A purchasing body for several postal operators needs master plates for robot tool changers: the half that stays on the robot's wrist, picks up a tool plate, holds it and passes air to it. Parcel robots must swap grippers with nobody in the cell. The operators keep their stock of tool plates, so those sizes are fixed. A tool must stay on if the air fails.

Bids are judged on price and upkeep: a middle-priced product, with wear parts that the operators' workshops can replace. The maker is a general precision firm with machining, sheet-metal and assembly shops, and suppliers of castings, mouldings, grinding, heat treatment, springs and coatings.

Angles run from the robot's dowel, radii from the axis.

| Need | Target or limit |
|---|---|
| Volume | 800 a year |
| Payload | 13.6 kg |
| Static moments, faces shut | 25 N m bending, 34 N m torsion |
| Moving robot, tool stays locked | three times these loads |
| Air | 4.5 to 6 bar, rated 5.5 |
| Lock or release | 0.5 s |
| Diameter, without fittings | 85 mm at most |
| Added reach | 36 mm at most |
| Mass | 450 g at most |
| Surroundings | indoors, 5 to 60 °C |
| Robot face | ISO 9409-1-63-4-M6; 40 H7 recess, 6 mm deep; 6 mm dowel, 7 mm proud, on the screw circle midway between screws |
| Tool stud | 13.9 mm across, up to 13.5 long, neck 9; holding flank 40° from the face, 12 across at 10 ±0.05 deep |
| Tool pins | two, 6 mm, up to 10 long: radius 31.5 at -95°, radius 28 at 87.5° |
| Tool air | four lines, M5 ports; face holes at radius 26.7, ±67° and ±113° |
| Later contact module, at 180° | 32 wide, 12 deep, 11 high, corners rounded 3; two M2.5 screws 27 apart, 22 from the axis, 2.5 from its inner side; wires leave robot-side |

# The design

**What the stud and pins must carry**

1. **Tilt sets the stud load.** The module's opening brings the edge of the coupling face to 32 mm from the axis, and a tool tilts about that edge. Moving, the stud sees 3 × (25,000/32 + 9.81 × 13.6) = 2,744 N.
2. **Torsion goes to the pins.** They stand 59.5 mm apart, so each takes 3 × 34,000/59.5 = 1,715 N.

**Gripping a stud inside 36 mm of height**

3. **Six 6.35 mm balls close inward under the stud's flank.** Sliding jaws would spread the load better, but they need ground slots and ground jaws. Balls are bought hard and round. Six leave 1.3 mm of metal between their holes; eight would overlap.
4. **The piston is a cup round the lock.** A cylinder of equal bore beside the 21 mm ball sleeve would reach 10.5 + 38 = 48.5 mm from the axis, past the 42.5 mm limit. The cup's inside is the cam, so no link is needed.
5. **The spring sinks into both neighbours.** It uses 2.8 mm of the hollow pilot and 3 mm of the piston. Between flat faces it would make the body 38.3 mm high instead of 32.5.

**A wedge that holds and still lets go**

6. **The bore is 38 mm.** At 4.5 bar it gives 510 N. A 40 mm bore would leave under 0.6 mm of wall to the module's wire well; 38 mm leaves about 1.6 mm.
7. **The locking taper is 15° from the axis.** A 5° taper would stick at a greased friction of 0.1 (5.7°) and need 9.1 mm of travel for the 0.8 mm of ball take-up. At 15° that takes 3 mm.
   - Air plus 49 N of spring, less about 40 N of seal drag, leaves 519 N.
   - Through the wedge: (519/tan 20.7° - 52)/(tan 45.7° + 0.1) = about 1,170 N on the stud.
   - Less 133 N of payload and an estimated 190 N from the face seals, the faces open at 0.85 kN × 32 mm = 27 N m.
8. **The taper takes up about 0.3 mm of stud height either way.** The cam seats about 1.5 mm before the piston's own stop.
9. **A 1 mm cylindrical land follows the taper.** On it the balls cannot push the piston back. A 40° entry taper beyond it closes the balls quickly, which keeps the stroke to 7 mm.
10. **A spring holds the lock without air.** It gives about 45 N at the locked end and 63 N unlocked. Three payloads and the face seals' push, 400 + 190 = 590 N, send 590 × (tan 34.3° - 0.1) × tan 9.3° = 56 N back to the piston. The spring's 49 N with a tool in place and about 40 N of seal drag hold that.
11. **Release works on the piston's step.** Its 564 mm² gives 254 N at 4.5 bar, against 63 N of spring and 40 N of drag.

**Hard contacts in a light body**

12. **The body is aluminium 6061-T6, 75 mm across.** In steel its estimated 230 g would become about 670 g. The M6 counterbores alone span 63 + 10.5 = 73.5 mm. This alloy resists stress corrosion round the pressed bushings. Hard anodising protects the bore, which is cut 0.03 mm wider for the coat.
13. **The receiver is one piece of hardened 420 stainless.** Its cap carries the stud's pull to the body and its sleeve guides the balls. Six M3 screws hold the stud's pull and the piston's push, (2,744 + 689)/6 = 572 N each, or 114 MPa. The cap lies 0.3 mm below the coupling face, so the tool seats on the body.
14. **The piston is hardened 100Cr6,** because each ball presses on the cam with (680 + 49 - 40)/tan 20.7°/6 = about 300 N at 6 bar.
15. **Two hardened O1 bushings take the pins.** The pressure is 1,715/(6 × 6.8) = 42 MPa on the straight bore.
16. **The rear cover carries the robot pilot.** The bore must open rearward for the piston, and a 40 mm pilot on the body would be a ring only 1 mm thick round it. The cover is 7075-T6 and lies 0.2 mm below the robot face, so the body takes the clamping. A radial slot lets the dowel clock the body without fighting the pilot.

**Six air passages and a module pocket**

17. **Each tool line is a radial M5 port meeting a 3 mm axial hole.** Its face seal stands 0.4 mm proud in an undercut recess that keeps it in when the tool leaves.
18. **Lock and unlock ports sit opposite the module.** Their 1.6 mm feeds enter the bore's wider mouth and the step's face, so no ring crosses a hole. A 10 mm hexagon at the lock port clears the robot flange by 1 mm.
19. **The module stands on two ledges, with a wire well between them.** No cable is fitted now. Hoses run straight to the side ports.

**Making 800 a year**

Casting tools would be spread over few pieces, and the bores would still need cutting, so every machined piece starts as bar.

- Body: turned, milled from both faces, ports indexed, hard anodised black.
- Receiver: turned, milled, hardened, ground on bore, rim and cap faces.
- Piston: turned, hardened, ground on head, nose and cam.
- Cover: turned, milled, anodised clear.
- Bushings: turned, hardened, ground inside and out.
- Spring: coiled from 1.8 mm wire, ends closed and ground.
- Bought: balls, ten M3 x 8 countersunk screws, seven nitrile O-rings.

**Assembly and upkeep**

1. Press in the bushings; lay the nose seal in its groove.
2. Grease the balls into the sleeve from outside, lower the receiver in and fit its screws with thread lock.
3. Fit the piston's ring and slide the piston in from the rear.
4. Add spring, cover seal and cover. Hold the cover down against the spring while driving four screws.
5. Push in the face seals.

Face seals change on the robot. Room under each bushing admits a puller. The piston, its ring, the spring and the cover seal come out at the rear, with the plate off the robot. The receiver then lifts out at the tool face with its balls, which leaves the nose seal within reach. Cam and balls need fresh grease through the stud's bore, provisionally every 250,000 changes.

**Check against the brief**

| Target | Verdict |
|---|---|
| 800 a year | Not shown: bar work needs no casting or moulding tools, but machining and grinding hours have to be added up |
| 13.6 kg payload | Met: 133 N against 1,170 N of pull |
| 25 N m, faces shut | To be tested: 27 N m worked at 4.5 bar, greased |
| 34 N m torsion | Met: 572 N a pin, static, puts 14 MPa on the bushing and 9 MPa on the body round it, against about 275 MPa yield of the body |
| Triple loads, tool locked | To be tested: 2,744 N sends 261 N to the piston, against 559 N |
| 4.5 to 6 bar | To be tested: release has 151 N spare when greased |
| 0.5 s | To be tested: needs 14 mm/s |
| Diameter 85 mm | Met: 75 mm |
| Reach 36 mm | Met: 32.5 mm |
| Mass 450 g | To be weighed: estimated 370 g |
| 5 to 60 °C | To be tested for seals and grease; the bushings stay tight, losing 0.005 mm of at least 0.010 mm grip |
| Robot, tool and module sizes | Met in nominal size, with the dowel slot and bushing holes masked when the body is anodised; entry of both tool pins is not assured, as each bushing hole may lie 0.025 mm off its place: that is 0.05 mm in their spacing, and 6 mm pins in 6.01 mm bores take up only 0.01 mm. The position tolerance must shrink or one bore become a slot, then be tried with the operators' plates |
| Tool stays on without air | To be tested: three payloads hold on the taper; a tilting load may sag 0.3 mm to the land |
| Swaps with nobody in the cell | Missed: a lock that binds half shut goes unseen |
| Replaceable wear parts | Met for bushings, seals, balls, receiver, piston and spring; a worn cylinder bore needs a new body |
| Middle price | Not costed; the cost of each piece at 800 a year is needed before a bid |

Weak spots still open:

- At moving peaks the faces part, as 75 N m exceeds the 27 N m that opens them, and the air lines may leak. The gap must be calculated and compared with the 0.4 mm by which the seals stand proud.
- Ball contact on the cam is estimated at 4,030 MPa at 6 bar, close to the 4,200 MPa where it dents. On the tool's stud it is higher, about 5,000 MPa and more at moving peaks, and may dent the flank. The balls or the pull must change, or the operators must agree to dented studs; they have not been asked yet.
- Pull falls as the grease goes, and a dry lock can bind. Endurance trials must settle the greasing interval before release.
- The spring holds a closed lock; it is not relied on to close an open one.
- The body thins to about 0.5 mm between two M6 counterbores and the module's pocket, 0.75 mm between the counterbores and the rim, about 0.8 mm between the cover's recess and the M6 holes and dowel slot, 1.2 mm at the bore's mouth and 1.25 mm outside one bushing. The strength of these walls under screw preload, air and triple loads is still to be worked out, and any that fail must be thickened.

The gravest: nothing senses the lock, so one that binds half shut goes unseen, and the robot could drop or throw its tool. Before the plate goes into use, it must get switches that let the robot leave the rack only with the tool locked or the lock fully open. The model still lacks these switches. Three things have to be worked out:

- How to tell a held tool from a half-shut lock: the taper ends 3 mm before the piston's stop and the land 3.6 mm before it, so the switching point has only 0.6 mm to lie in.
- How to tell a held tool from a lock that has shut empty, with the piston at its stop.
- Where the switches and their cables fit between the ports, screws and seals.

Unlock air would drop a tool anywhere, so the plate's instructions require the robot's controller to allow release only at the tool rack.

design.py (build123d, millimetres) builds the pieces and their assembly, and ends with product, the parts list, where each made piece names the folder of its shop programs. Its other words: bodies: what moves as one, the first standing still; joins: how the copies of a body hold; joints: a tree, each at 0 in the pose drawn; after: joints that move first; holds_by: the pair that keeps a setting, or hand, or load; stops: copies that meet at the end of a range; followers: pushed along until they touch; springs: their two ends; order: each copy with the way it comes from, and how far; show: about six seconds of the product at work; stands: false if it is held, hung or bolted down; mounted: what a wall, door or bench holds; pushed: stays until it is moved on; part_of: the larger machine; yearly: how many are made in a year; spec: the ratings, loads, sizes and flows of such a product; drives: what moves each axis; tools: tool points with their payload; tolerances: datums, sizes and fits that matter, by piece.

FILE: design.py
"""Master plate of a pneumatic robot tool changer: an air piston closes six balls on the stud of a tool plate."""

import math

from build123d import *


# Edges
EDGE = 0.3  # broken edges
SMALL_EDGE = 0.2
LEAD = 0.5  # lead-in of a fit
SEAL_LEAD, SEAL_LEAD_RISE = 0.8, 0.4  # length and rise of a lead-in that an O-ring passes
ROOT = 0.4  # radius in turned corners
DRILL_POINT = 140

# Body: z = 0 is the robot face, z = BODY_H the coupling face, and the module pocket opens to -x
BODY_D, BODY_H, RIM_CHAMFER = 75, 32.5, 0.5
HARD_COAT, CLEAR_COAT = 0.03, 0.01  # anodising of body and cover; half of it grows outward, so each fit is cut with that much more play

# Robot face to ISO 9409-1-63-4-M6
MOUNT_CIRCLE, MOUNT_COUNT, MOUNT_START = 63, 4, 45
MOUNT_CBORE_D = 10.5
MOUNT_HOLE_D, MOUNT_CBORE_DEPTH = 6.4, 7
PILOT_D, PILOT_H = 39.98, 5  # 40 h7 when anodised
# The robot flange's 6 m6 dowel enters a radial slot: the pilot alone centres the changer, the dowel only clocks it
DOWEL_SLOT_W, DOWEL_SLOT_L, DOWEL_SLOT_DEPTH, DOWEL_ROOM = 6.03, 7.5, 8, 0.2  # room between the dowel and the slot's inner end
SLOT_AT = ((MOUNT_CIRCLE + DOWEL_SLOT_L - DOWEL_SLOT_W) / 2 - DOWEL_ROOM, 0)

# Pocket for the optional contact module
MOUTH_X, POCKET_BACK_X = -32, -18.8
MOUTH_RUN_OUT = 25  # the flat across the mouth runs out past the rim
POCKET_W, LEDGE_Z = 33, 21
WELL_W, WELL_BACK_W, WELL_FLOOR_Z = 27, 21, 5.8  # the wire well under the ledges
WELL_BEND_X, WELL_BEND_R, BOSS_R = -27, 4, 3
WELL_BACK_X, WELL_CROWN_W, WELL_CROWN_R, WELL_SLANT = -20.6, 6, 12, 17  # the well's back wall is crowned round the cylinder
POCKET_CORNER_R, POCKET_FLOOR_R, MOUTH_R = 3.2, 0.5, 0.5
MODULE_HOLES = [(-22, side * WELL_W / 2) for side in (1, -1)]
MODULE_THREAD, MODULE_TAP_DRILL, MODULE_THREAD_DEPTH, MODULE_DRILL_DEPTH = 2.5, 2.05, 5, 6.5

# Screws of receiver and cover: ISO 10642 M3 x 8
SCREW_D, SCREW_L, SCREW_HEAD_D, SCREW_SOCKET, SCREW_SOCKET_DEPTH = 3, 8, 6.72, 2, 1.3
SCREW_SINK, SCREW_CLEAR_D = 0.2, 3.4
SCREW_CSK_D = SCREW_HEAD_D + 2 * SCREW_SINK
SCREW_TAP_DRILL, SCREW_THREAD_DEPTH, SCREW_DRILL_DEPTH = 2.5, 7, 8.5

# Receiver: the cap, with the ball sleeve under it
CAP_SEAT_D, CAP_T, CAP_PLAY = 43.5, 2.2, 0.03
CAP_SINK = 0.3  # the tool plate bears on the body, never on the cap
CAP_SCREW_CIRCLE, CAP_SCREW_ANGLES = 35.5, (35, 90, 145, -145, -90, -35)
STUD_BORE_D = 14
SLEEVE_D, SLEEVE_L, SLEEVE_ROOT = 21, 10.5, 0.8
BALL_D, BALL_COUNT, BALL_DEPTH = 6.35, 6, 7.8  # 1/4 inch balls; depth under the coupling face
BALL_HOLE_D, BALL_SEAT_R = 6.45, 7.75  # each hole ends in a spherical lip centred at this radius
BALL_LOCKED_R, BALL_LAND_R = 7.8, 8.6  # ball centres from the axis at the two ends of the locking taper
CAP_SEAT_Z = BODY_H - CAP_SINK - CAP_T
BALL_Z = BODY_H - BALL_DEPTH

# Locating bushings: off the diameter, so that a tool fits one way only
BUSH_PLACES = ((31.5, -95), (28, 87.5))  # radius, angle
BUSH_SEAT_D, BUSH_MOUTH_R, BUSH_SINK = 9.5, 1.2, 0.5
BUSH_BORE_D = 6.01  # 6 F7, for the tool's 6 mm pin
BUSH_L, BUSH_PRESS = 8, 0.025  # 0.01 to 0.025 tight: it still grips when warm, and the thin wall to the rim bears it
PIN_ROOM_D, PIN_ROOM_DEPTH = 7.5, 10.5  # for the tip of the tool's pin, and for a puller behind a worn bushing

# Air pass-throughs: a radial M5 port meets an axial drilling under each face seal
AIR_R, AIR_SPREAD, AIR_PORT_Z, AIR_D = 26.7, 23, 15.4, 3
AIR_ANGLES = [side * 90 + way * AIR_SPREAD for side in (-1, 1) for way in (-1, 1)]
FACE_SEAL_ID, FACE_SEAL_CORD = 3.5, 1.8
SEAL_RECESS_D, SEAL_RECESS_DEPTH, SEAL_RECESS_ANGLE = 7.3, 1.4, 76  # undercut keeps the ring in
SPOTFACE_D, SPOTFACE_DEPTH = 11.5, 0.7
PORT_THREAD, PORT_TAP_DRILL, PORT_MOUTH_D = 5, 4.2, 6
PORT_THREAD_DEPTH, AIR_PORT_DEPTH = 6.5, 12.5
PORT_SEAT_R = BODY_D / 2 - SPOTFACE_DEPTH

# Cylinder
BORE_D, NOSE_BORE_D, STEP_Z, STROKE = 38, 27, 18.2, 7
BORE_START_Z = 7  # the sealing bore begins here, above a wider mouth
RING_CORD, GROOVE_W = 1.5, 2  # the two sliding rings are greased, and drag with about 40 N
SLIDING_GLAND, STILL_GLAND = 1.3, 1.15  # from a groove's root to the face it seals: 13% and 23% of squeeze
HEAD_RING_ID, NOSE_RING_ID, COVER_RING_ID, NOSE_GROOVE_Z = 35, 27, 39, 20.3
# Lock air enters in the wide mouth and unlock air through the step's face, so no ring and no land of the piston ever touches a feed hole
LOCK_PORT, UNLOCK_PORT = (-16, 6.8), (16, 18.6)  # angle, height; a fitting's hexagon turns clear of the robot's flange
LOCK_FEED_DROP = 1.2  # the lock feed starts on its port's flat floor, this far under the port's axis
DRIVE_SPOTFACE_D = 12  # seat of an M5 push-in fitting, 10 across flats
DRIVE_PORT_DEPTH, DRIVE_FEED_D, DRIVE_FEED_END_R = 8.5, 1.6, 17.5

# Piston: a cup whose inside is the cam
PISTON_L, HEAD_T, HEAD_PLAY, NOSE_PLAY = 16.2, 4.5, 0.08, 0.06
STOP_D, STOP_H, RELIEF_W, RELIEF_DEPTH = 32, 0.5, 1, 0.2
CUP_D, CUP_FLOOR, CUP_ROOT = 21.4, 5.5, 0.8
LOCK_TAPER, ENTRY_TAPER, LAND_L = 15, 40, 1  # degrees from the axis, and the safety land between them
PISTON_Z = STEP_Z - STOP_H - HEAD_T  # locked

# Rear cover with the pilot: centred by its rim, and sealed on its face
COVER_SEAT_D, COVER_SEAT_DEPTH, COVER_PLAY, COVER_T = 55, 2.6, 0.02, 2.4
COVER_SCREW_CIRCLE, COVER_SCREW_COUNT, COVER_SCREW_START = 47.2, 4, 45
STOP_RING_D, NOTCH_W, NOTCH_DEPTH = 37, 4, 1  # the notch lets lock air under the piston
COVER_SEAT_Z = PILOT_H + COVER_SEAT_DEPTH  # from the pilot's end
COVER_H = PILOT_H + PISTON_Z - STROKE

# Lock spring: 45 N locked, which keeps three times the payload on the greased locking taper without air; 63 N unlocked; 530 to 735 MPa
SPRING_D, SPRING_WIRE, SPRING_COILS, SPRING_FREE = 26, 1.8, 3, 37  # ends closed and ground
SPRING_SEAT_D, SPRING_SEAT_DEPTH, SPRING_FLOOR = 27, 3, 2.2  # recess in the piston, floor in the cover
SPRING_L = PILOT_H + PISTON_Z + SPRING_SEAT_DEPTH - SPRING_FLOOR

BAR_RATED, BAR_MOST, PAYLOAD_KG, LOCK_SECONDS = 5.5, 6, 13.6, 0.5
BENDING_NM, TORSION_NM, MOVING = 25, 34, 3


def polar(radius, angle):
    return radius * math.cos(math.radians(angle)), radius * math.sin(math.radians(angle))


def tan(angle):
    return math.tan(math.radians(angle))


def spaced(count, start=0):
    return [start + k * 360 / count for k in range(count)]


MOUNT_HOLES = [polar(MOUNT_CIRCLE / 2, a) for a in spaced(MOUNT_COUNT, MOUNT_START)]
CAP_SCREWS = [polar(CAP_SCREW_CIRCLE / 2, a) for a in CAP_SCREW_ANGLES]
COVER_SCREWS = [polar(COVER_SCREW_CIRCLE / 2, a) for a in spaced(COVER_SCREW_COUNT, COVER_SCREW_START)]
BUSHES = [polar(*place) for place in BUSH_PLACES]
AIR_HOLES = [polar(AIR_R, a) for a in AIR_ANGLES]
BALL_ANGLES = spaced(BALL_COUNT)
SEAL_MOUTH_D = SEAL_RECESS_D - 2 * SEAL_RECESS_DEPTH / tan(SEAL_RECESS_ANGLE)
AIR_DEPTH = BODY_H - AIR_PORT_Z
DRIVE_FEEDS = [(LOCK_PORT[0], LOCK_PORT[1] - LOCK_FEED_DROP), UNLOCK_PORT]
DRIVE_FEED_DEPTH = PORT_SEAT_R - DRIVE_FEED_END_R
HEAD_GROOVE_D = BORE_D - 2 * SLIDING_GLAND
HEAD_RING_FITTED, NOSE_RING_FITTED = [d + SLIDING_GLAND - RING_CORD for d in (HEAD_GROOVE_D, NOSE_BORE_D - NOSE_PLAY)]  # each ring's bore, as it lies in its gland
COVER_RING_SEAT_R, COVER_RING_SEAT_Z = COVER_RING_ID / 2 + RING_CORD, COVER_SEAT_DEPTH + STILL_GLAND

# The body's fits as they are cut, before anodising
BORE_R, NOSE_BORE_R, CAP_SEAT_R, COVER_SEAT_R = [(d + HARD_COAT) / 2 for d in (BORE_D, NOSE_BORE_D, CAP_SEAT_D, COVER_SEAT_D)]
NOSE_GROOVE_D = NOSE_BORE_D - NOSE_PLAY + 2 * SLIDING_GLAND + HARD_COAT
BORE_MOUTH_R = BORE_R + SEAL_LEAD_RISE

# The tool's stud is 13.9 across and at most 13.5 long, with a neck of 9. Its flank lies 40 degrees from the face, and is 12 across 10 +-0.05 under it.
# The cam seats on it 1.5 mm before the piston's step, and takes up 0.33 mm of height either way; the changer's own tolerances use 0.17 of that.
# Greased (friction 0.1), it pulls the stud home with 1170 N at 4.5 bar and 1430 N at 5.5 bar, and bears 4030 MPa under a ball at 6 bar.
# That keeps the faces shut under the static moment, payload and seals at 4.5 bar; the wedge holds the moving peaks without slipping back.
# Without air, the balls can't push it back past the land. Cam and balls are greased again through the stud's bore every 250,000 changes.
# The cam, in the piston's heights: the locking taper touches the balls when the piston is at its step, and the entry taper runs out at the nose's end
CAM_BALL_Z = BALL_Z - PISTON_Z
CAM_TOUCH_R = BALL_LOCKED_R + BALL_D / 2 / math.cos(math.radians(LOCK_TAPER))
CAM_LAND_R = BALL_LAND_R + BALL_D / 2
CAM_START_Z = CAM_BALL_Z - (CAM_TOUCH_R - CUP_D / 2) / tan(LOCK_TAPER)
CAM_LAND_Z = CAM_BALL_Z + (CAM_LAND_R - CAM_TOUCH_R) / tan(LOCK_TAPER)
CAM_MOUTH_R = CAM_LAND_R + (PISTON_L - CAM_LAND_Z - LAND_L) * tan(ENTRY_TAPER)

# A free ball rolls outward to the nose bore, and inward until it meets the rim where its hole's spherical end breaks into the bore
BALL_OPEN_R = NOSE_BORE_R - BALL_D / 2
LIP_X = ((STUD_BORE_D**2 - BALL_HOLE_D**2) / 4 + BALL_SEAT_R**2) / (2 * BALL_SEAT_R)
BALL_LIP_R = LIP_X + math.sqrt((BALL_D**2 - STUD_BORE_D**2) / 4 + LIP_X**2)

# Turned contours: (radius, height) or (radius, height, corner radius)
BODY_RIM = [(BODY_D / 2 - RIM_CHAMFER, 0), (BODY_D / 2, RIM_CHAMFER), (BODY_D / 2, BODY_H - RIM_CHAMFER), (BODY_D / 2 - RIM_CHAMFER, BODY_H)]
BODY_BORE = [
    (COVER_SEAT_R + SMALL_EDGE, 0), (COVER_SEAT_R, SMALL_EDGE), (COVER_SEAT_R, COVER_SEAT_DEPTH, ROOT),
    (COVER_RING_SEAT_R + SMALL_EDGE, COVER_SEAT_DEPTH), (COVER_RING_SEAT_R, COVER_SEAT_DEPTH + SMALL_EDGE), (COVER_RING_SEAT_R, COVER_RING_SEAT_Z, ROOT),
    (BORE_MOUTH_R + SMALL_EDGE, COVER_RING_SEAT_Z), (BORE_MOUTH_R, COVER_RING_SEAT_Z + SMALL_EDGE),
    (BORE_MOUTH_R, BORE_START_Z - SEAL_LEAD), (BORE_R, BORE_START_Z), (BORE_R, STEP_Z, ROOT),
    (NOSE_BORE_R + EDGE, STEP_Z), (NOSE_BORE_R, STEP_Z + EDGE)]
BODY_SEAT = [
    (CAP_SEAT_R + SMALL_EDGE, BODY_H), (CAP_SEAT_R, BODY_H - SMALL_EDGE), (CAP_SEAT_R, CAP_SEAT_Z, ROOT),
    (NOSE_BORE_R + EDGE, CAP_SEAT_Z), (NOSE_BORE_R, CAP_SEAT_Z - EDGE)]

CAP_R = (CAP_SEAT_D - CAP_PLAY) / 2
RECEIVER_OUTSIDE = [
    (SLEEVE_D / 2 - LEAD, -SLEEVE_L), (SLEEVE_D / 2, LEAD - SLEEVE_L), (SLEEVE_D / 2, 0, SLEEVE_ROOT),
    (CAP_R - LEAD, 0), (CAP_R, LEAD), (CAP_R, CAP_T - SMALL_EDGE), (CAP_R - SMALL_EDGE, CAP_T)]
RECEIVER_BORE = [
    (STUD_BORE_D / 2 + EDGE, -SLEEVE_L), (STUD_BORE_D / 2, EDGE - SLEEVE_L),
    (STUD_BORE_D / 2, CAP_T - SMALL_EDGE), (STUD_BORE_D / 2 + SMALL_EDGE, CAP_T)]

HEAD_R, NOSE_R = (BORE_D - HEAD_PLAY) / 2, (NOSE_BORE_D - NOSE_PLAY) / 2
PISTON_OUTSIDE = [
    (NOSE_R - SEAL_LEAD_RISE, PISTON_L), (NOSE_R, PISTON_L - SEAL_LEAD), (NOSE_R, HEAD_T + STOP_H),
    (STOP_D / 2, HEAD_T + STOP_H), (STOP_D / 2 + STOP_H, HEAD_T), (HEAD_R - EDGE, HEAD_T), (HEAD_R, HEAD_T - EDGE), (HEAD_R, EDGE), (HEAD_R - EDGE, 0)]
PISTON_CAM = [
    (CAM_MOUTH_R, PISTON_L), (CAM_LAND_R, CAM_LAND_Z + LAND_L), (CAM_LAND_R, CAM_LAND_Z),
    (CUP_D / 2, CAM_START_Z), (CUP_D / 2, CUP_FLOOR, CUP_ROOT), (0, CUP_FLOOR)]
PISTON_SPRING_SEAT = [(SPRING_SEAT_D / 2 + EDGE, 0), (SPRING_SEAT_D / 2, EDGE), (SPRING_SEAT_D / 2, SPRING_SEAT_DEPTH, ROOT), (0, SPRING_SEAT_DEPTH)]

COVER_R, FLANGE_Z = (COVER_SEAT_D - COVER_PLAY - CLEAR_COAT) / 2, COVER_SEAT_Z - COVER_T
COVER_INNER_SIDE = [
    (STOP_RING_D / 2 - LEAD, COVER_H), (STOP_RING_D / 2, COVER_H - LEAD), (STOP_RING_D / 2, COVER_SEAT_Z, ROOT),
    (COVER_R - LEAD, COVER_SEAT_Z), (COVER_R, COVER_SEAT_Z - LEAD)]
COVER_PILOT_SIDE = [(PILOT_D / 2 - LEAD, 0), (PILOT_D / 2, LEAD), (PILOT_D / 2, FLANGE_Z), (COVER_R, FLANGE_Z)]
COVER_SPRING_SEAT = [(SPRING_SEAT_D / 2 + EDGE, COVER_H), (SPRING_SEAT_D / 2, COVER_H - EDGE), (SPRING_SEAT_D / 2, SPRING_FLOOR, ROOT), (0, SPRING_FLOOR)]

BUSH_R = (BUSH_SEAT_D + BUSH_PRESS) / 2
BUSH_OUTSIDE = [(BUSH_R - SMALL_EDGE, BUSH_L), (BUSH_R, BUSH_L - SMALL_EDGE), (BUSH_R, SEAL_LEAD), (BUSH_R - EDGE, 0)]
BUSH_BORE = [(BUSH_BORE_D / 2, BUSH_L, BUSH_MOUTH_R), (BUSH_BORE_D / 2, 0)]

# Milled walls of the pocket: (x, y, corner radius) on the +y side, from outside the rim to the back wall
POCKET_WALL = [(MOUTH_X, MOUTH_RUN_OUT), (MOUTH_X, POCKET_W / 2, MOUTH_R), (POCKET_BACK_X, POCKET_W / 2, POCKET_CORNER_R)]
WELL_WALL = [
    (MOUTH_X, MOUTH_RUN_OUT), (MOUTH_X, WELL_W / 2, MOUTH_R), (WELL_BEND_X, WELL_W / 2, WELL_BEND_R),
    (WELL_BEND_X + (WELL_W - WELL_BACK_W) / 2, WELL_BACK_W / 2, BOSS_R),
    (WELL_BACK_X + (WELL_BACK_W - WELL_CROWN_W) / 2 * tan(WELL_SLANT), WELL_BACK_W / 2, POCKET_CORNER_R), (WELL_BACK_X, WELL_CROWN_W / 2, WELL_CROWN_R)]

UP = (Align.CENTER, Align.CENTER, Align.MIN)
DOWN = (Align.CENTER, Align.CENTER, Align.MAX)


def outline(corners):
    """A sketch through the corners, rounded where a corner has a radius."""
    with BuildSketch() as sketch:
        with BuildLine():
            Polyline(*[corner[:2] for corner in corners], close=True)
        make_face()
        for u, v, *radius in corners:
            if radius:
                fillet(sketch.vertices().sort_by_distance((u, v, 0))[0], radius[0])
    face = sketch.face()
    return face if face.normal_at().Z > 0 else -face


def both_sides(wall):
    """A pocket's whole wall, from its +y half."""
    return wall + [(x, -y, *radius) for x, y, *radius in reversed(wall)]


def pocket_plan(wall):
    """A pocket seen from the coupling face, closed well outside the rim."""
    return outline([(-BODY_D, MOUTH_RUN_OUT), *both_sides(wall), (-BODY_D, -MOUTH_RUN_OUT)])


def pocket_room(wall, floor):
    """The room inside a pocket's wall, with the cutter's radius along its floor."""
    with BuildPart() as room:
        extrude(Plane.XY.offset(floor) * pocket_plan(wall), BODY_H - floor)
        fillet(room.edges().group_by(Axis.Z)[0].filter_by(lambda e: e.center().X > -BODY_D / 2), POCKET_FLOOR_R)
    return room.part


def pocket_edge():
    """The chamfer round the pocket's top."""
    with BuildPart() as edge:
        extrude(Plane.XY.offset(BODY_H - EDGE) * pocket_plan(POCKET_WALL), EDGE, taper=-45)
    return edge.part


def dowel_slot():
    """The room of the slot, with its lead-in, up from z = 0."""
    with BuildPart() as room:
        with BuildSketch():
            SlotOverall(DOWEL_SLOT_L, DOWEL_SLOT_W)
        extrude(amount=DOWEL_SLOT_DEPTH)
        with BuildSketch():
            SlotOverall(DOWEL_SLOT_L + 2 * EDGE, DOWEL_SLOT_W + 2 * EDGE)
        extrude(amount=EDGE, taper=45)
    return room.part


def bored(*steps, mouth=0.0, point=True):
    """Half section of a hole that runs down from z = 0: (diameter, depth) steps, a chamfered mouth and the drill's point."""
    corners, top = [(0, 0), (steps[0][0] / 2 + mouth, 0)], mouth
    for d, depth in steps:
        corners += [(d / 2, -top)] * bool(top) + [(d / 2, -depth)]
        top = depth
    return corners + [(0, -top - point * steps[-1][0] / 2 / tan(DRILL_POINT / 2))]


def hole(corners):
    """The room that such a section sweeps."""
    with BuildPart() as room:
        revolve(Plane.XZ * outline(corners), Axis.Z)
    return room.part


def radial(angle, radius, z):
    """A plane whose normal points away from the axis."""
    return Plane((*polar(radius, angle), z), x_dir=(0, 0, 1), z_dir=(*polar(1, angle), 0))


def on_face(z, places, turned_over=False):
    return [Location((x, y, z), (180 * turned_over, 0, 0)) for x, y in places]


def make_body():
    screw_hole = hole(bored((SCREW_D, SCREW_THREAD_DEPTH), (SCREW_TAP_DRILL, SCREW_DRILL_DEPTH), mouth=SMALL_EDGE))
    module_hole = hole(bored((MODULE_THREAD, MODULE_THREAD_DEPTH), (MODULE_TAP_DRILL, MODULE_DRILL_DEPTH), mouth=SMALL_EDGE))
    mount_hole = hole(bored((MOUNT_CBORE_D, MOUNT_CBORE_DEPTH), (MOUNT_HOLE_D, BODY_H), mouth=EDGE))
    bush_seat = hole(bored((BUSH_SEAT_D, BUSH_SINK + BUSH_L), (PIN_ROOM_D, PIN_ROOM_DEPTH), mouth=EDGE))
    slot = dowel_slot()
    seal_recess = hole([(0, 0), (SEAL_MOUTH_D / 2, 0), (SEAL_RECESS_D / 2, -SEAL_RECESS_DEPTH), (0, -SEAL_RECESS_DEPTH)])
    air_hole = hole(bored((AIR_D, AIR_DEPTH)))
    port_mouth = (PORT_MOUTH_D - PORT_THREAD) / 2
    air_port = hole(bored((PORT_THREAD, PORT_THREAD_DEPTH), (PORT_TAP_DRILL, AIR_PORT_DEPTH), mouth=port_mouth))
    lock_port = hole(bored((PORT_THREAD, PORT_THREAD_DEPTH), (PORT_TAP_DRILL, DRIVE_PORT_DEPTH), mouth=port_mouth, point=False))
    unlock_port = hole(bored((PORT_THREAD, PORT_THREAD_DEPTH), (PORT_TAP_DRILL, DRIVE_PORT_DEPTH), mouth=port_mouth))
    feed_hole = hole(bored((DRIVE_FEED_D, DRIVE_FEED_DEPTH)))
    air_ports = [radial(angle, PORT_SEAT_R, AIR_PORT_Z) for angle in AIR_ANGLES]
    drive_ports = [radial(angle, PORT_SEAT_R, z) for angle, z in (LOCK_PORT, UNLOCK_PORT)]
    module_pocket = [pocket_room(POCKET_WALL, LEDGE_Z), pocket_room(WELL_WALL, WELL_FLOOR_Z), pocket_edge()]
    with BuildPart() as body:
        revolve(Plane.XZ * outline(BODY_RIM + BODY_SEAT + BODY_BORE[::-1]), Axis.Z)
        with Locations((0, 0, NOSE_GROOVE_Z)):  # groove of the nose seal
            Cylinder(NOSE_GROOVE_D / 2, GROOVE_W, mode=Mode.SUBTRACT)
        for room in module_pocket:
            add(room, mode=Mode.SUBTRACT)
        with Locations(on_face(LEDGE_Z, MODULE_HOLES)):
            add(module_hole, mode=Mode.SUBTRACT)
        with Locations(on_face(BODY_H, MOUNT_HOLES)):
            add(mount_hole, mode=Mode.SUBTRACT)
        with Locations(on_face(BODY_H, BUSHES)):
            add(bush_seat, mode=Mode.SUBTRACT)
        with Locations(on_face(BODY_H, AIR_HOLES)):
            add(seal_recess, mode=Mode.SUBTRACT)
            add(air_hole, mode=Mode.SUBTRACT)
        with Locations(on_face(CAP_SEAT_Z, CAP_SCREWS) + on_face(COVER_SEAT_DEPTH, COVER_SCREWS, turned_over=True)):
            add(screw_hole, mode=Mode.SUBTRACT)
        with Locations(SLOT_AT):
            add(slot, mode=Mode.SUBTRACT)
        with Locations(air_ports):
            Cylinder(SPOTFACE_D / 2, 2 * SPOTFACE_DEPTH, align=UP, mode=Mode.SUBTRACT)
            add(air_port, mode=Mode.SUBTRACT)
        for place, port in zip(drive_ports, (lock_port, unlock_port)):
            with Locations(place):
                Cylinder(DRIVE_SPOTFACE_D / 2, 2 * SPOTFACE_DEPTH, align=UP, mode=Mode.SUBTRACT)
                add(port, mode=Mode.SUBTRACT)
        with Locations([radial(angle, PORT_SEAT_R, z) for angle, z in DRIVE_FEEDS]):
            add(feed_hole, mode=Mode.SUBTRACT)
    return body.part


def make_receiver():
    """z = 0 is the cap's underside."""
    with BuildPart() as receiver:
        revolve(Plane.XZ * outline(RECEIVER_OUTSIDE + RECEIVER_BORE[::-1]), Axis.Z)
        with Locations((POCKET_BACK_X, 0, 0)):  # flat, flush with the pocket's back wall
            Box(CAP_SEAT_D, CAP_SEAT_D, CAP_T, align=(Align.MAX, Align.CENTER, Align.MIN), mode=Mode.SUBTRACT)
        with Locations(on_face(CAP_T, CAP_SCREWS)):
            CounterSinkHole(SCREW_CLEAR_D / 2, SCREW_CSK_D / 2, CAP_T, counter_sink_angle=90)
        with Locations([radial(angle, BALL_SEAT_R, BALL_Z - CAP_SEAT_Z) for angle in BALL_ANGLES]):
            Cylinder(BALL_HOLE_D / 2, BALL_D, align=UP, mode=Mode.SUBTRACT)
            Sphere(BALL_HOLE_D / 2, arc_size2=0, align=DOWN, mode=Mode.SUBTRACT)
    return receiver.part


def groove(root_d, width):
    """Half section of a groove in a round of the cylinder's size."""
    return Plane.XZ * outline([(root_d / 2, -width / 2), (BORE_D / 2, -width / 2), (BORE_D / 2, width / 2), (root_d / 2, width / 2)])


def make_piston():
    """z = 0 is the rear face."""
    with BuildPart() as piston:
        revolve(Plane.XZ * outline(PISTON_OUTSIDE + PISTON_SPRING_SEAT + PISTON_CAM[::-1]), Axis.Z)
        revolve(Pos(Z=HEAD_T / 2) * groove(HEAD_GROOVE_D, GROOVE_W), Axis.Z, mode=Mode.SUBTRACT)
        # run-out for the wheel that grinds the nose
        revolve(Pos(Z=HEAD_T + STOP_H + RELIEF_W / 2) * groove(2 * (NOSE_R - RELIEF_DEPTH), RELIEF_W), Axis.Z, mode=Mode.SUBTRACT)
    return piston.part


def make_rear_cover():
    """z = 0 is the pilot's end."""
    with BuildPart() as cover:
        revolve(Plane.XZ * outline([(0, 0)] + COVER_PILOT_SIDE + COVER_INNER_SIDE[::-1] + COVER_SPRING_SEAT), Axis.Z)
        with Locations((0, 0, COVER_H)):
            Box(BORE_D, NOTCH_W, NOTCH_DEPTH, align=DOWN, mode=Mode.SUBTRACT)
        with Locations(on_face(FLANGE_Z, COVER_SCREWS, turned_over=True)):
            CounterSinkHole(SCREW_CLEAR_D / 2, SCREW_CSK_D / 2, COVER_T, counter_sink_angle=90)
    return cover.part


def make_locating_bushing():
    with BuildPart() as bushing:
        revolve(Plane.XZ * outline(BUSH_OUTSIDE + BUSH_BORE[::-1]), Axis.Z)
    return bushing.part


def make_lock_spring():
    # the room that the coils take up when locked
    with BuildPart() as spring:
        with BuildSketch():
            Circle(SPRING_D / 2)
            Circle(SPRING_D / 2 - SPRING_WIRE, mode=Mode.SUBTRACT)
        extrude(amount=SPRING_L)
    return spring.part


def make_lock_ball():
    with BuildPart() as ball:
        Sphere(BALL_D / 2)
    return ball.part


def make_screw():
    head_h = (SCREW_HEAD_D - SCREW_D) / 2
    section = [(0, 0), (SCREW_HEAD_D / 2, 0), (SCREW_D / 2, -head_h), (SCREW_D / 2, EDGE - SCREW_L), (SCREW_D / 2 - EDGE, -SCREW_L), (0, -SCREW_L)]
    with BuildPart() as screw:
        revolve(Plane.XZ * outline(section), Axis.Z)
        with BuildSketch():
            RegularPolygon(SCREW_SOCKET / 2, 6, major_radius=False)
        extrude(amount=-SCREW_SOCKET_DEPTH, mode=Mode.SUBTRACT)
    return screw.part


def make_o_ring(bore, cord):
    # with a round cord, not squeezed
    with BuildPart() as ring:
        Torus((bore + cord) / 2, cord / 2)
    return ring.part


# Heights in the assembly, which stands on its pilot
ROBOT_FACE = PILOT_H
TOOL_FACE = ROBOT_FACE + BODY_H
BALL_LEVEL = ROBOT_FACE + BALL_Z
PISTON_LEVEL = ROBOT_FACE + PISTON_Z

if __name__ == "__main__":
    screw, ball, bushing = make_screw(), make_lock_ball(), make_locating_bushing()
    face_seal = make_o_ring(FACE_SEAL_ID, FACE_SEAL_CORD)
    assembly = Compound(children=[
        Location((0, 0, ROBOT_FACE)) * make_body(),  # Body-1
        Location((0, 0, ROBOT_FACE + CAP_SEAT_Z)) * make_receiver(),  # Receiver-1
        Location((0, 0, PISTON_LEVEL)) * make_piston(),  # Piston-1
        Location((0, 0, 0)) * make_rear_cover(),  # Rear cover-1
        Location((0, 0, SPRING_FLOOR)) * make_lock_spring(),  # Lock spring-1
        *[Location((*polar(BALL_LOCKED_R, a), BALL_LEVEL)) * ball for a in BALL_ANGLES],  # Lock ball
        *[place * bushing for place in on_face(TOOL_FACE - BUSH_SINK - BUSH_L, BUSHES)],  # Locating bushing
        *[place * screw for place in on_face(TOOL_FACE - CAP_SINK - SCREW_SINK, CAP_SCREWS)],  # Receiver screw, thread lock
        *[place * screw for place in on_face(FLANGE_Z + SCREW_SINK, COVER_SCREWS, turned_over=True)],  # Cover screw, thread lock
        *[place * face_seal for place in on_face(TOOL_FACE - SEAL_RECESS_DEPTH + FACE_SEAL_CORD / 2, AIR_HOLES)],  # Face seal
        Location((0, 0, PISTON_LEVEL + HEAD_T / 2)) * make_o_ring(HEAD_RING_FITTED, RING_CORD),  # Piston seal-1
        Location((0, 0, COVER_SEAT_Z + STILL_GLAND / 2)) * make_o_ring(COVER_RING_ID, RING_CORD),  # Cover seal-1
        Location((0, 0, ROBOT_FACE + NOSE_GROOVE_Z)) * make_o_ring(NOSE_RING_FITTED, RING_CORD),  # Nose seal-1
    ])


def copies(name, places):
    return [f"{name}-{k + 1}" for k in range(len(places))]


def in_port(angle, z):
    """A point just inside a port's mouth."""
    return [*polar(PORT_SEAT_R - 1, angle), ROBOT_FACE + z]


def piston_newtons(bar):
    return round(bar / 10 * math.pi * BORE_D**2 / 4)


BALLS, BUSHINGS, FACE_SEALS = copies("Lock ball", BALL_ANGLES), copies("Locating bushing", BUSHES), copies("Face seal", AIR_HOLES)
BALL_WAYS = {ball: [*polar(1, a), 0] for ball, a in zip(BALLS, BALL_ANGLES)}
BALL_JOINTS = {ball: f"ball {k + 1}" for k, ball in enumerate(BALLS)}
BALL_IN, BALL_OUT = BALL_LIP_R - BALL_LOCKED_R, BALL_OPEN_R - BALL_LOCKED_R
STUD_NEWTONS = round(MOVING * (1000 * BENDING_NM / abs(MOUTH_X) + 9.81 * PAYLOAD_KG))  # the tool tilts about the face's nearest edge, at the pocket's mouth
PIN_NEWTONS = round(MOVING * 1000 * TORSION_NM / math.dist(*BUSHES))
SLOT_FLANKS = [[SLOT_AT[0], side * DOWEL_SLOT_W / 2, DOWEL_SLOT_DEPTH / 2] for side in (1, -1)]
ABOVE, BELOW = [0, 0, 1], [0, 0, -1]

# Supply: air at 4.5 to 6 bar from the robot's five-way valve, to the lock and the unlock port. This version has no contact module, so no cables.
# The four M6 screws and the dowel belong to the robot's flange.
product = {
    "name": "Robot tool changer, master plate",
    "yearly": 800,
    "part_of": "industrial robot",
    "stands": False,
    "mounted": ["Body-1"],
    "pieces": {
        "Body": {"folder": "body", "material": "aluminium 6061-T6", "finish": "black anodised"},  # free of stress corrosion round the pressed bushings
        "Receiver": {"folder": "receiver", "material": "stainless steel 420", "finish": "stainless steel"},
        "Piston": {"folder": "piston", "material": "bearing steel 100Cr6", "finish": "ground steel"},
        "Rear cover": {"folder": "rear_cover", "material": "aluminium 7075-T6", "finish": "aluminium"},
        "Locating bushing": {"folder": "locating_bushing", "material": "tool steel O1", "finish": "#b9b8b2 steel"},
        "Lock spring": {"folder": "lock_spring", "material": "spring steel", "finish": "phosphated steel"},
        "Lock ball": {"bought": f"BALL {BALL_D}"},
        "Receiver screw, thread lock": {"bought": f"ISO10642 M{SCREW_D}x{SCREW_L}", "finish": "stainless steel"},
        "Cover screw, thread lock": {"bought": f"ISO10642 M{SCREW_D}x{SCREW_L}", "finish": "stainless steel"},
        "Face seal": {"bought": f"ORING {FACE_SEAL_ID}x{FACE_SEAL_CORD}", "material": "rubber NBR", "finish": "#3c3a37 rubber"},
        "Piston seal": {"bought": f"ORING {HEAD_RING_ID}x{RING_CORD}", "material": "rubber NBR", "finish": "black rubber"},
        "Cover seal": {"bought": f"ORING {COVER_RING_ID}x{RING_CORD}", "material": "rubber NBR", "finish": "black rubber"},
        "Nose seal": {"bought": f"ORING {NOSE_RING_ID}x{RING_CORD}", "material": "rubber NBR", "finish": "black rubber"},
    },
    "bodies": {"housing": ["Body-1"], "piston": ["Piston-1", "Piston seal-1"], **{joint: [ball] for ball, joint in BALL_JOINTS.items()}},
    "joins": [[copy, "Body-1", "press"] for copy in BUSHINGS],
    "joints": [
        {"name": "lock", "type": "slide", "on": "housing", "moves": "piston", "at": [0, 0, PISTON_LEVEL], "axis": ABOVE, "range": [-STROKE, 0]},
        # the tool's stud pushes the balls out, as far as the cam lets them go
        *[{"name": joint, "type": "slide", "on": "housing", "moves": joint, "at": [*polar(BALL_LOCKED_R, a), BALL_LEVEL], "axis": BALL_WAYS[ball],
           "range": [BALL_IN, BALL_OUT], "after": {"lock": -STROKE}, "holds_by": "load"} for (ball, joint), a in zip(BALL_JOINTS.items(), BALL_ANGLES)],
    ],
    "stops": [
        {"joint": "lock", "at": 0, "between": ["Piston-1", "Body-1"]},  # with no tool; with one, the cam seats on the balls 1.5 mm sooner
        {"joint": "lock", "at": -STROKE, "between": ["Piston-1", "Rear cover-1"]},
        *[{"joint": joint, "at": BALL_IN, "between": [ball, "Receiver-1"]} for ball, joint in BALL_JOINTS.items()],
        *[{"joint": joint, "at": BALL_OUT, "between": [ball, "Body-1"]} for ball, joint in BALL_JOINTS.items()],  # 0.2 further out than the stud pushes it
    ],
    "followers": [{"joint": joint, "between": [ball, "Piston-1"], "pushed": True} for ball, joint in BALL_JOINTS.items()],
    "springs": [{"copy": "Lock spring-1", "from": ["housing", [0, 0, SPRING_FLOOR]], "to": ["piston", [0, 0, SPRING_FLOOR + SPRING_L]]}],
    # the body is the cylinder; the forces are those of lock air before friction. Unlock air gives half of them: at 4.5 bar, 254 N against 49 to 63 N of spring
    "drives": [{"joint": "lock", "by": ["Body-1", "Piston-1"], "rated": piston_newtons(BAR_RATED), "peak": piston_newtons(BAR_MOST), "speed": STROKE / LOCK_SECONDS}],
    "tools": [{"on": "Receiver-1", "at": [0, 0, TOOL_FACE], "payload_kg": PAYLOAD_KG}],
    "order": [  # O-rings are stretched or folded into their grooves, not pushed straight in
        {"put": ["Body-1"]},
        {"put": BUSHINGS, "from": ABOVE, "travel": 15},
        {"put": ["Nose seal-1"], "from": ABOVE, "travel": 20},
        # grease keeps the balls in their holes until the piston is round them
        {"group": "receiver", "steps": [{"put": ["Receiver-1"]}, *[{"put": [ball], "from": way, "travel": 20} for ball, way in BALL_WAYS.items()]]},
        {"put": ["@receiver"], "from": ABOVE, "travel": 20},
        {"put": copies("Receiver screw, thread lock", CAP_SCREWS), "from": ABOVE, "travel": 15},
        {"group": "piston", "steps": [{"put": ["Piston-1"]}, {"put": ["Piston seal-1"], "from": BELOW, "travel": 10}]},
        {"put": ["@piston"], "from": BELOW, "travel": 40},
        {"put": ["Lock spring-1"], "from": BELOW, "travel": 25},
        {"put": ["Cover seal-1"], "from": BELOW, "travel": 15},
        {"put": ["Rear cover-1"], "from": BELOW, "travel": 20},  # held down against the spring until its screws are in
        {"put": copies("Cover screw, thread lock", COVER_SCREWS), "from": BELOW, "travel": 15},
        {"put": FACE_SEALS, "from": ABOVE, "travel": 10},
    ],
    "show": 2 * [
        {"move": {"lock": -STROKE}, "seconds": 1},
        {"move": {joint: BALL_OUT for joint in BALL_JOINTS.values()}, "seconds": 0.7},
        {"move": {"lock": 0}, "seconds": 1.3},
    ],
    "tolerances": {  # on the sizes as they are cut, before anodising
        "Body": {"general": "ISO 2768-mK", "datums": [[-MOUNT_CIRCLE / 2, 0, 0], [0, BORE_R, PISTON_Z], SLOT_FLANKS[0]], "features": [
            {"at": [0, BORE_R, PISTON_Z], "size": "H7", "ra": 0.4},
            {"at": [0, NOSE_BORE_R, BALL_Z], "size": "H7", "position": 0.02, "ra": 0.4},
            {"at": [0, NOSE_GROOVE_D / 2, NOSE_GROOVE_Z], "size": "JS8"},
            {"at": [0, NOSE_BORE_R + SLIDING_GLAND / 2, NOSE_GROOVE_Z + GROOVE_W / 2], "place": 0.1},
            *[{"at": [*polar(COVER_SCREW_CIRCLE / 2, angle), z], "d": DRIVE_FEED_D, "position": 0.2} for angle, z in DRIVE_FEEDS],
            {"at": [0, (NOSE_BORE_R + BORE_R) / 2, STEP_Z], "place": 0.05},
            {"at": [0, COVER_SEAT_R, COVER_SEAT_DEPTH / 2], "size": "H7", "position": 0.02},
            {"at": [0, COVER_SCREW_CIRCLE / 2, COVER_SEAT_DEPTH], "place": 0.03},
            {"at": [0, COVER_RING_SEAT_R - RING_CORD / 2, COVER_RING_SEAT_Z], "place": 0.03},
            {"at": [CAP_SEAT_R, 0, CAP_SEAT_Z + CAP_T / 2], "size": "H7", "position": 0.04},
            {"at": [CAP_SCREW_CIRCLE / 2, 0, CAP_SEAT_Z], "place": 0.02},
            {"at": [AIR_R, 0, BODY_H], "place": 0.02},
            {"at": SLOT_FLANKS[1], "place": 0.02},
            *[{"at": [*at, BODY_H - BUSH_L / 2], "size": "H6", "position": 0.05} for at in BUSHES]]},
        "Receiver": {"general": "ISO 2768-mK", "datums": [[CAP_SCREW_CIRCLE / 2, 0, 0], [CAP_R, 0, CAP_T / 2]], "features": [
            {"at": [CAP_R, 0, CAP_T / 2], "size": "h6"},
            {"at": [0, STUD_BORE_D / 2, 0], "size": "H7", "position": 0.02, "ra": 0.4},
            {"at": [CAP_SCREW_CIRCLE / 2, 0, CAP_T], "place": 0.05},
            *[{"at": [*polar(BALL_LAND_R, a), BALL_Z - CAP_SEAT_Z], "d": BALL_HOLE_D, "size": [-0.05, 0.09], "position": 0.1} for a in BALL_ANGLES]]},
        "Piston": {"general": "ISO 2768-mK", "datums": [[0, (NOSE_R + STOP_D / 2) / 2, HEAD_T + STOP_H], [0, NOSE_R, CAM_BALL_Z]], "features": [
            {"at": [0, NOSE_R, CAM_BALL_Z], "size": "h6", "ra": 0.4},
            {"at": [0, HEAD_R, HEAD_T / 6], "size": "h6", "position": 0.02, "ra": 0.4},
            {"at": [0, HEAD_GROOVE_D / 2, HEAD_T / 2], "size": "js8"},
            {"at": [0, HEAD_R - SLIDING_GLAND / 2, (HEAD_T - GROOVE_W) / 2], "place": 0.1},
            {"at": [0, CAM_LAND_R, CAM_LAND_Z + LAND_L / 2], "size": "JS7", "position": 0.02, "ra": 0.4},  # both tapers are ground with the land, as one profile
            {"at": [0, STOP_D / 2, 0], "place": 0.05}]},
        "Rear cover": {"general": "ISO 2768-mK", "datums": [[0, COVER_SCREW_CIRCLE / 2, COVER_SEAT_Z], [0, COVER_R, FLANGE_Z + COVER_T / 2]], "features": [
            {"at": [0, COVER_R, FLANGE_Z + COVER_T / 2], "size": "h6"},
            {"at": [0, PILOT_D / 2, PILOT_H / 2], "size": [-0.01, 0.01], "position": 0.02},
            {"at": [0, COVER_SCREW_CIRCLE / 2, FLANGE_Z], "place": 0.05},
            {"at": [0, STOP_D / 2, COVER_H], "place": 0.05}]},
        "Locating bushing": {"general": "ISO 2768-mK", "features": [
            {"at": [BUSH_BORE_D / 2, 0, BUSH_L / 2], "size": "H7", "ra": 0.4}, {"at": [BUSH_R, 0, BUSH_L / 2], "size": "h5"}]},
    },
    "spec": {
        "size": [BODY_D, BODY_D, None],
        "grams": 370,
        "celsius": [5, 60],
        "mates": [["Body-1", f"PCD {MOUNT_CIRCLE}"], ["Body-1", f"M{PORT_THREAD}"]],
        "loads": [
            {"on": "Receiver-1", "newtons": STUD_NEWTONS, "way": ABOVE, "at": [0, 0, BALL_LEVEL]},
            *[{"on": bushing, "newtons": PIN_NEWTONS, "way": [way, 0, 0]} for bushing, way in zip(BUSHINGS, (1, -1))],
            {"in": "Body-1", "bar": BAR_MOST},
        ],
        "flows": [
            *[{"of": "air", "bar": BAR_MOST, "in": in_port(a, AIR_PORT_Z), "out": [*at, TOOL_FACE - 2 * SEAL_RECESS_DEPTH], "bore": AIR_D} for a, at in zip(AIR_ANGLES, AIR_HOLES)],
            # lock air ends behind the piston's head, unlock air on its step
            {"of": "air", "bar": BAR_MOST, "in": in_port(*LOCK_PORT), "out": [0, STOP_D / 2, PISTON_LEVEL - STROKE / 2]},
            {"of": "air", "bar": BAR_MOST, "in": in_port(*UNLOCK_PORT), "out": [0, (STOP_D + BORE_D) / 4, PISTON_LEVEL + HEAD_T + STOP_H / 2]},
        ],
    },
}
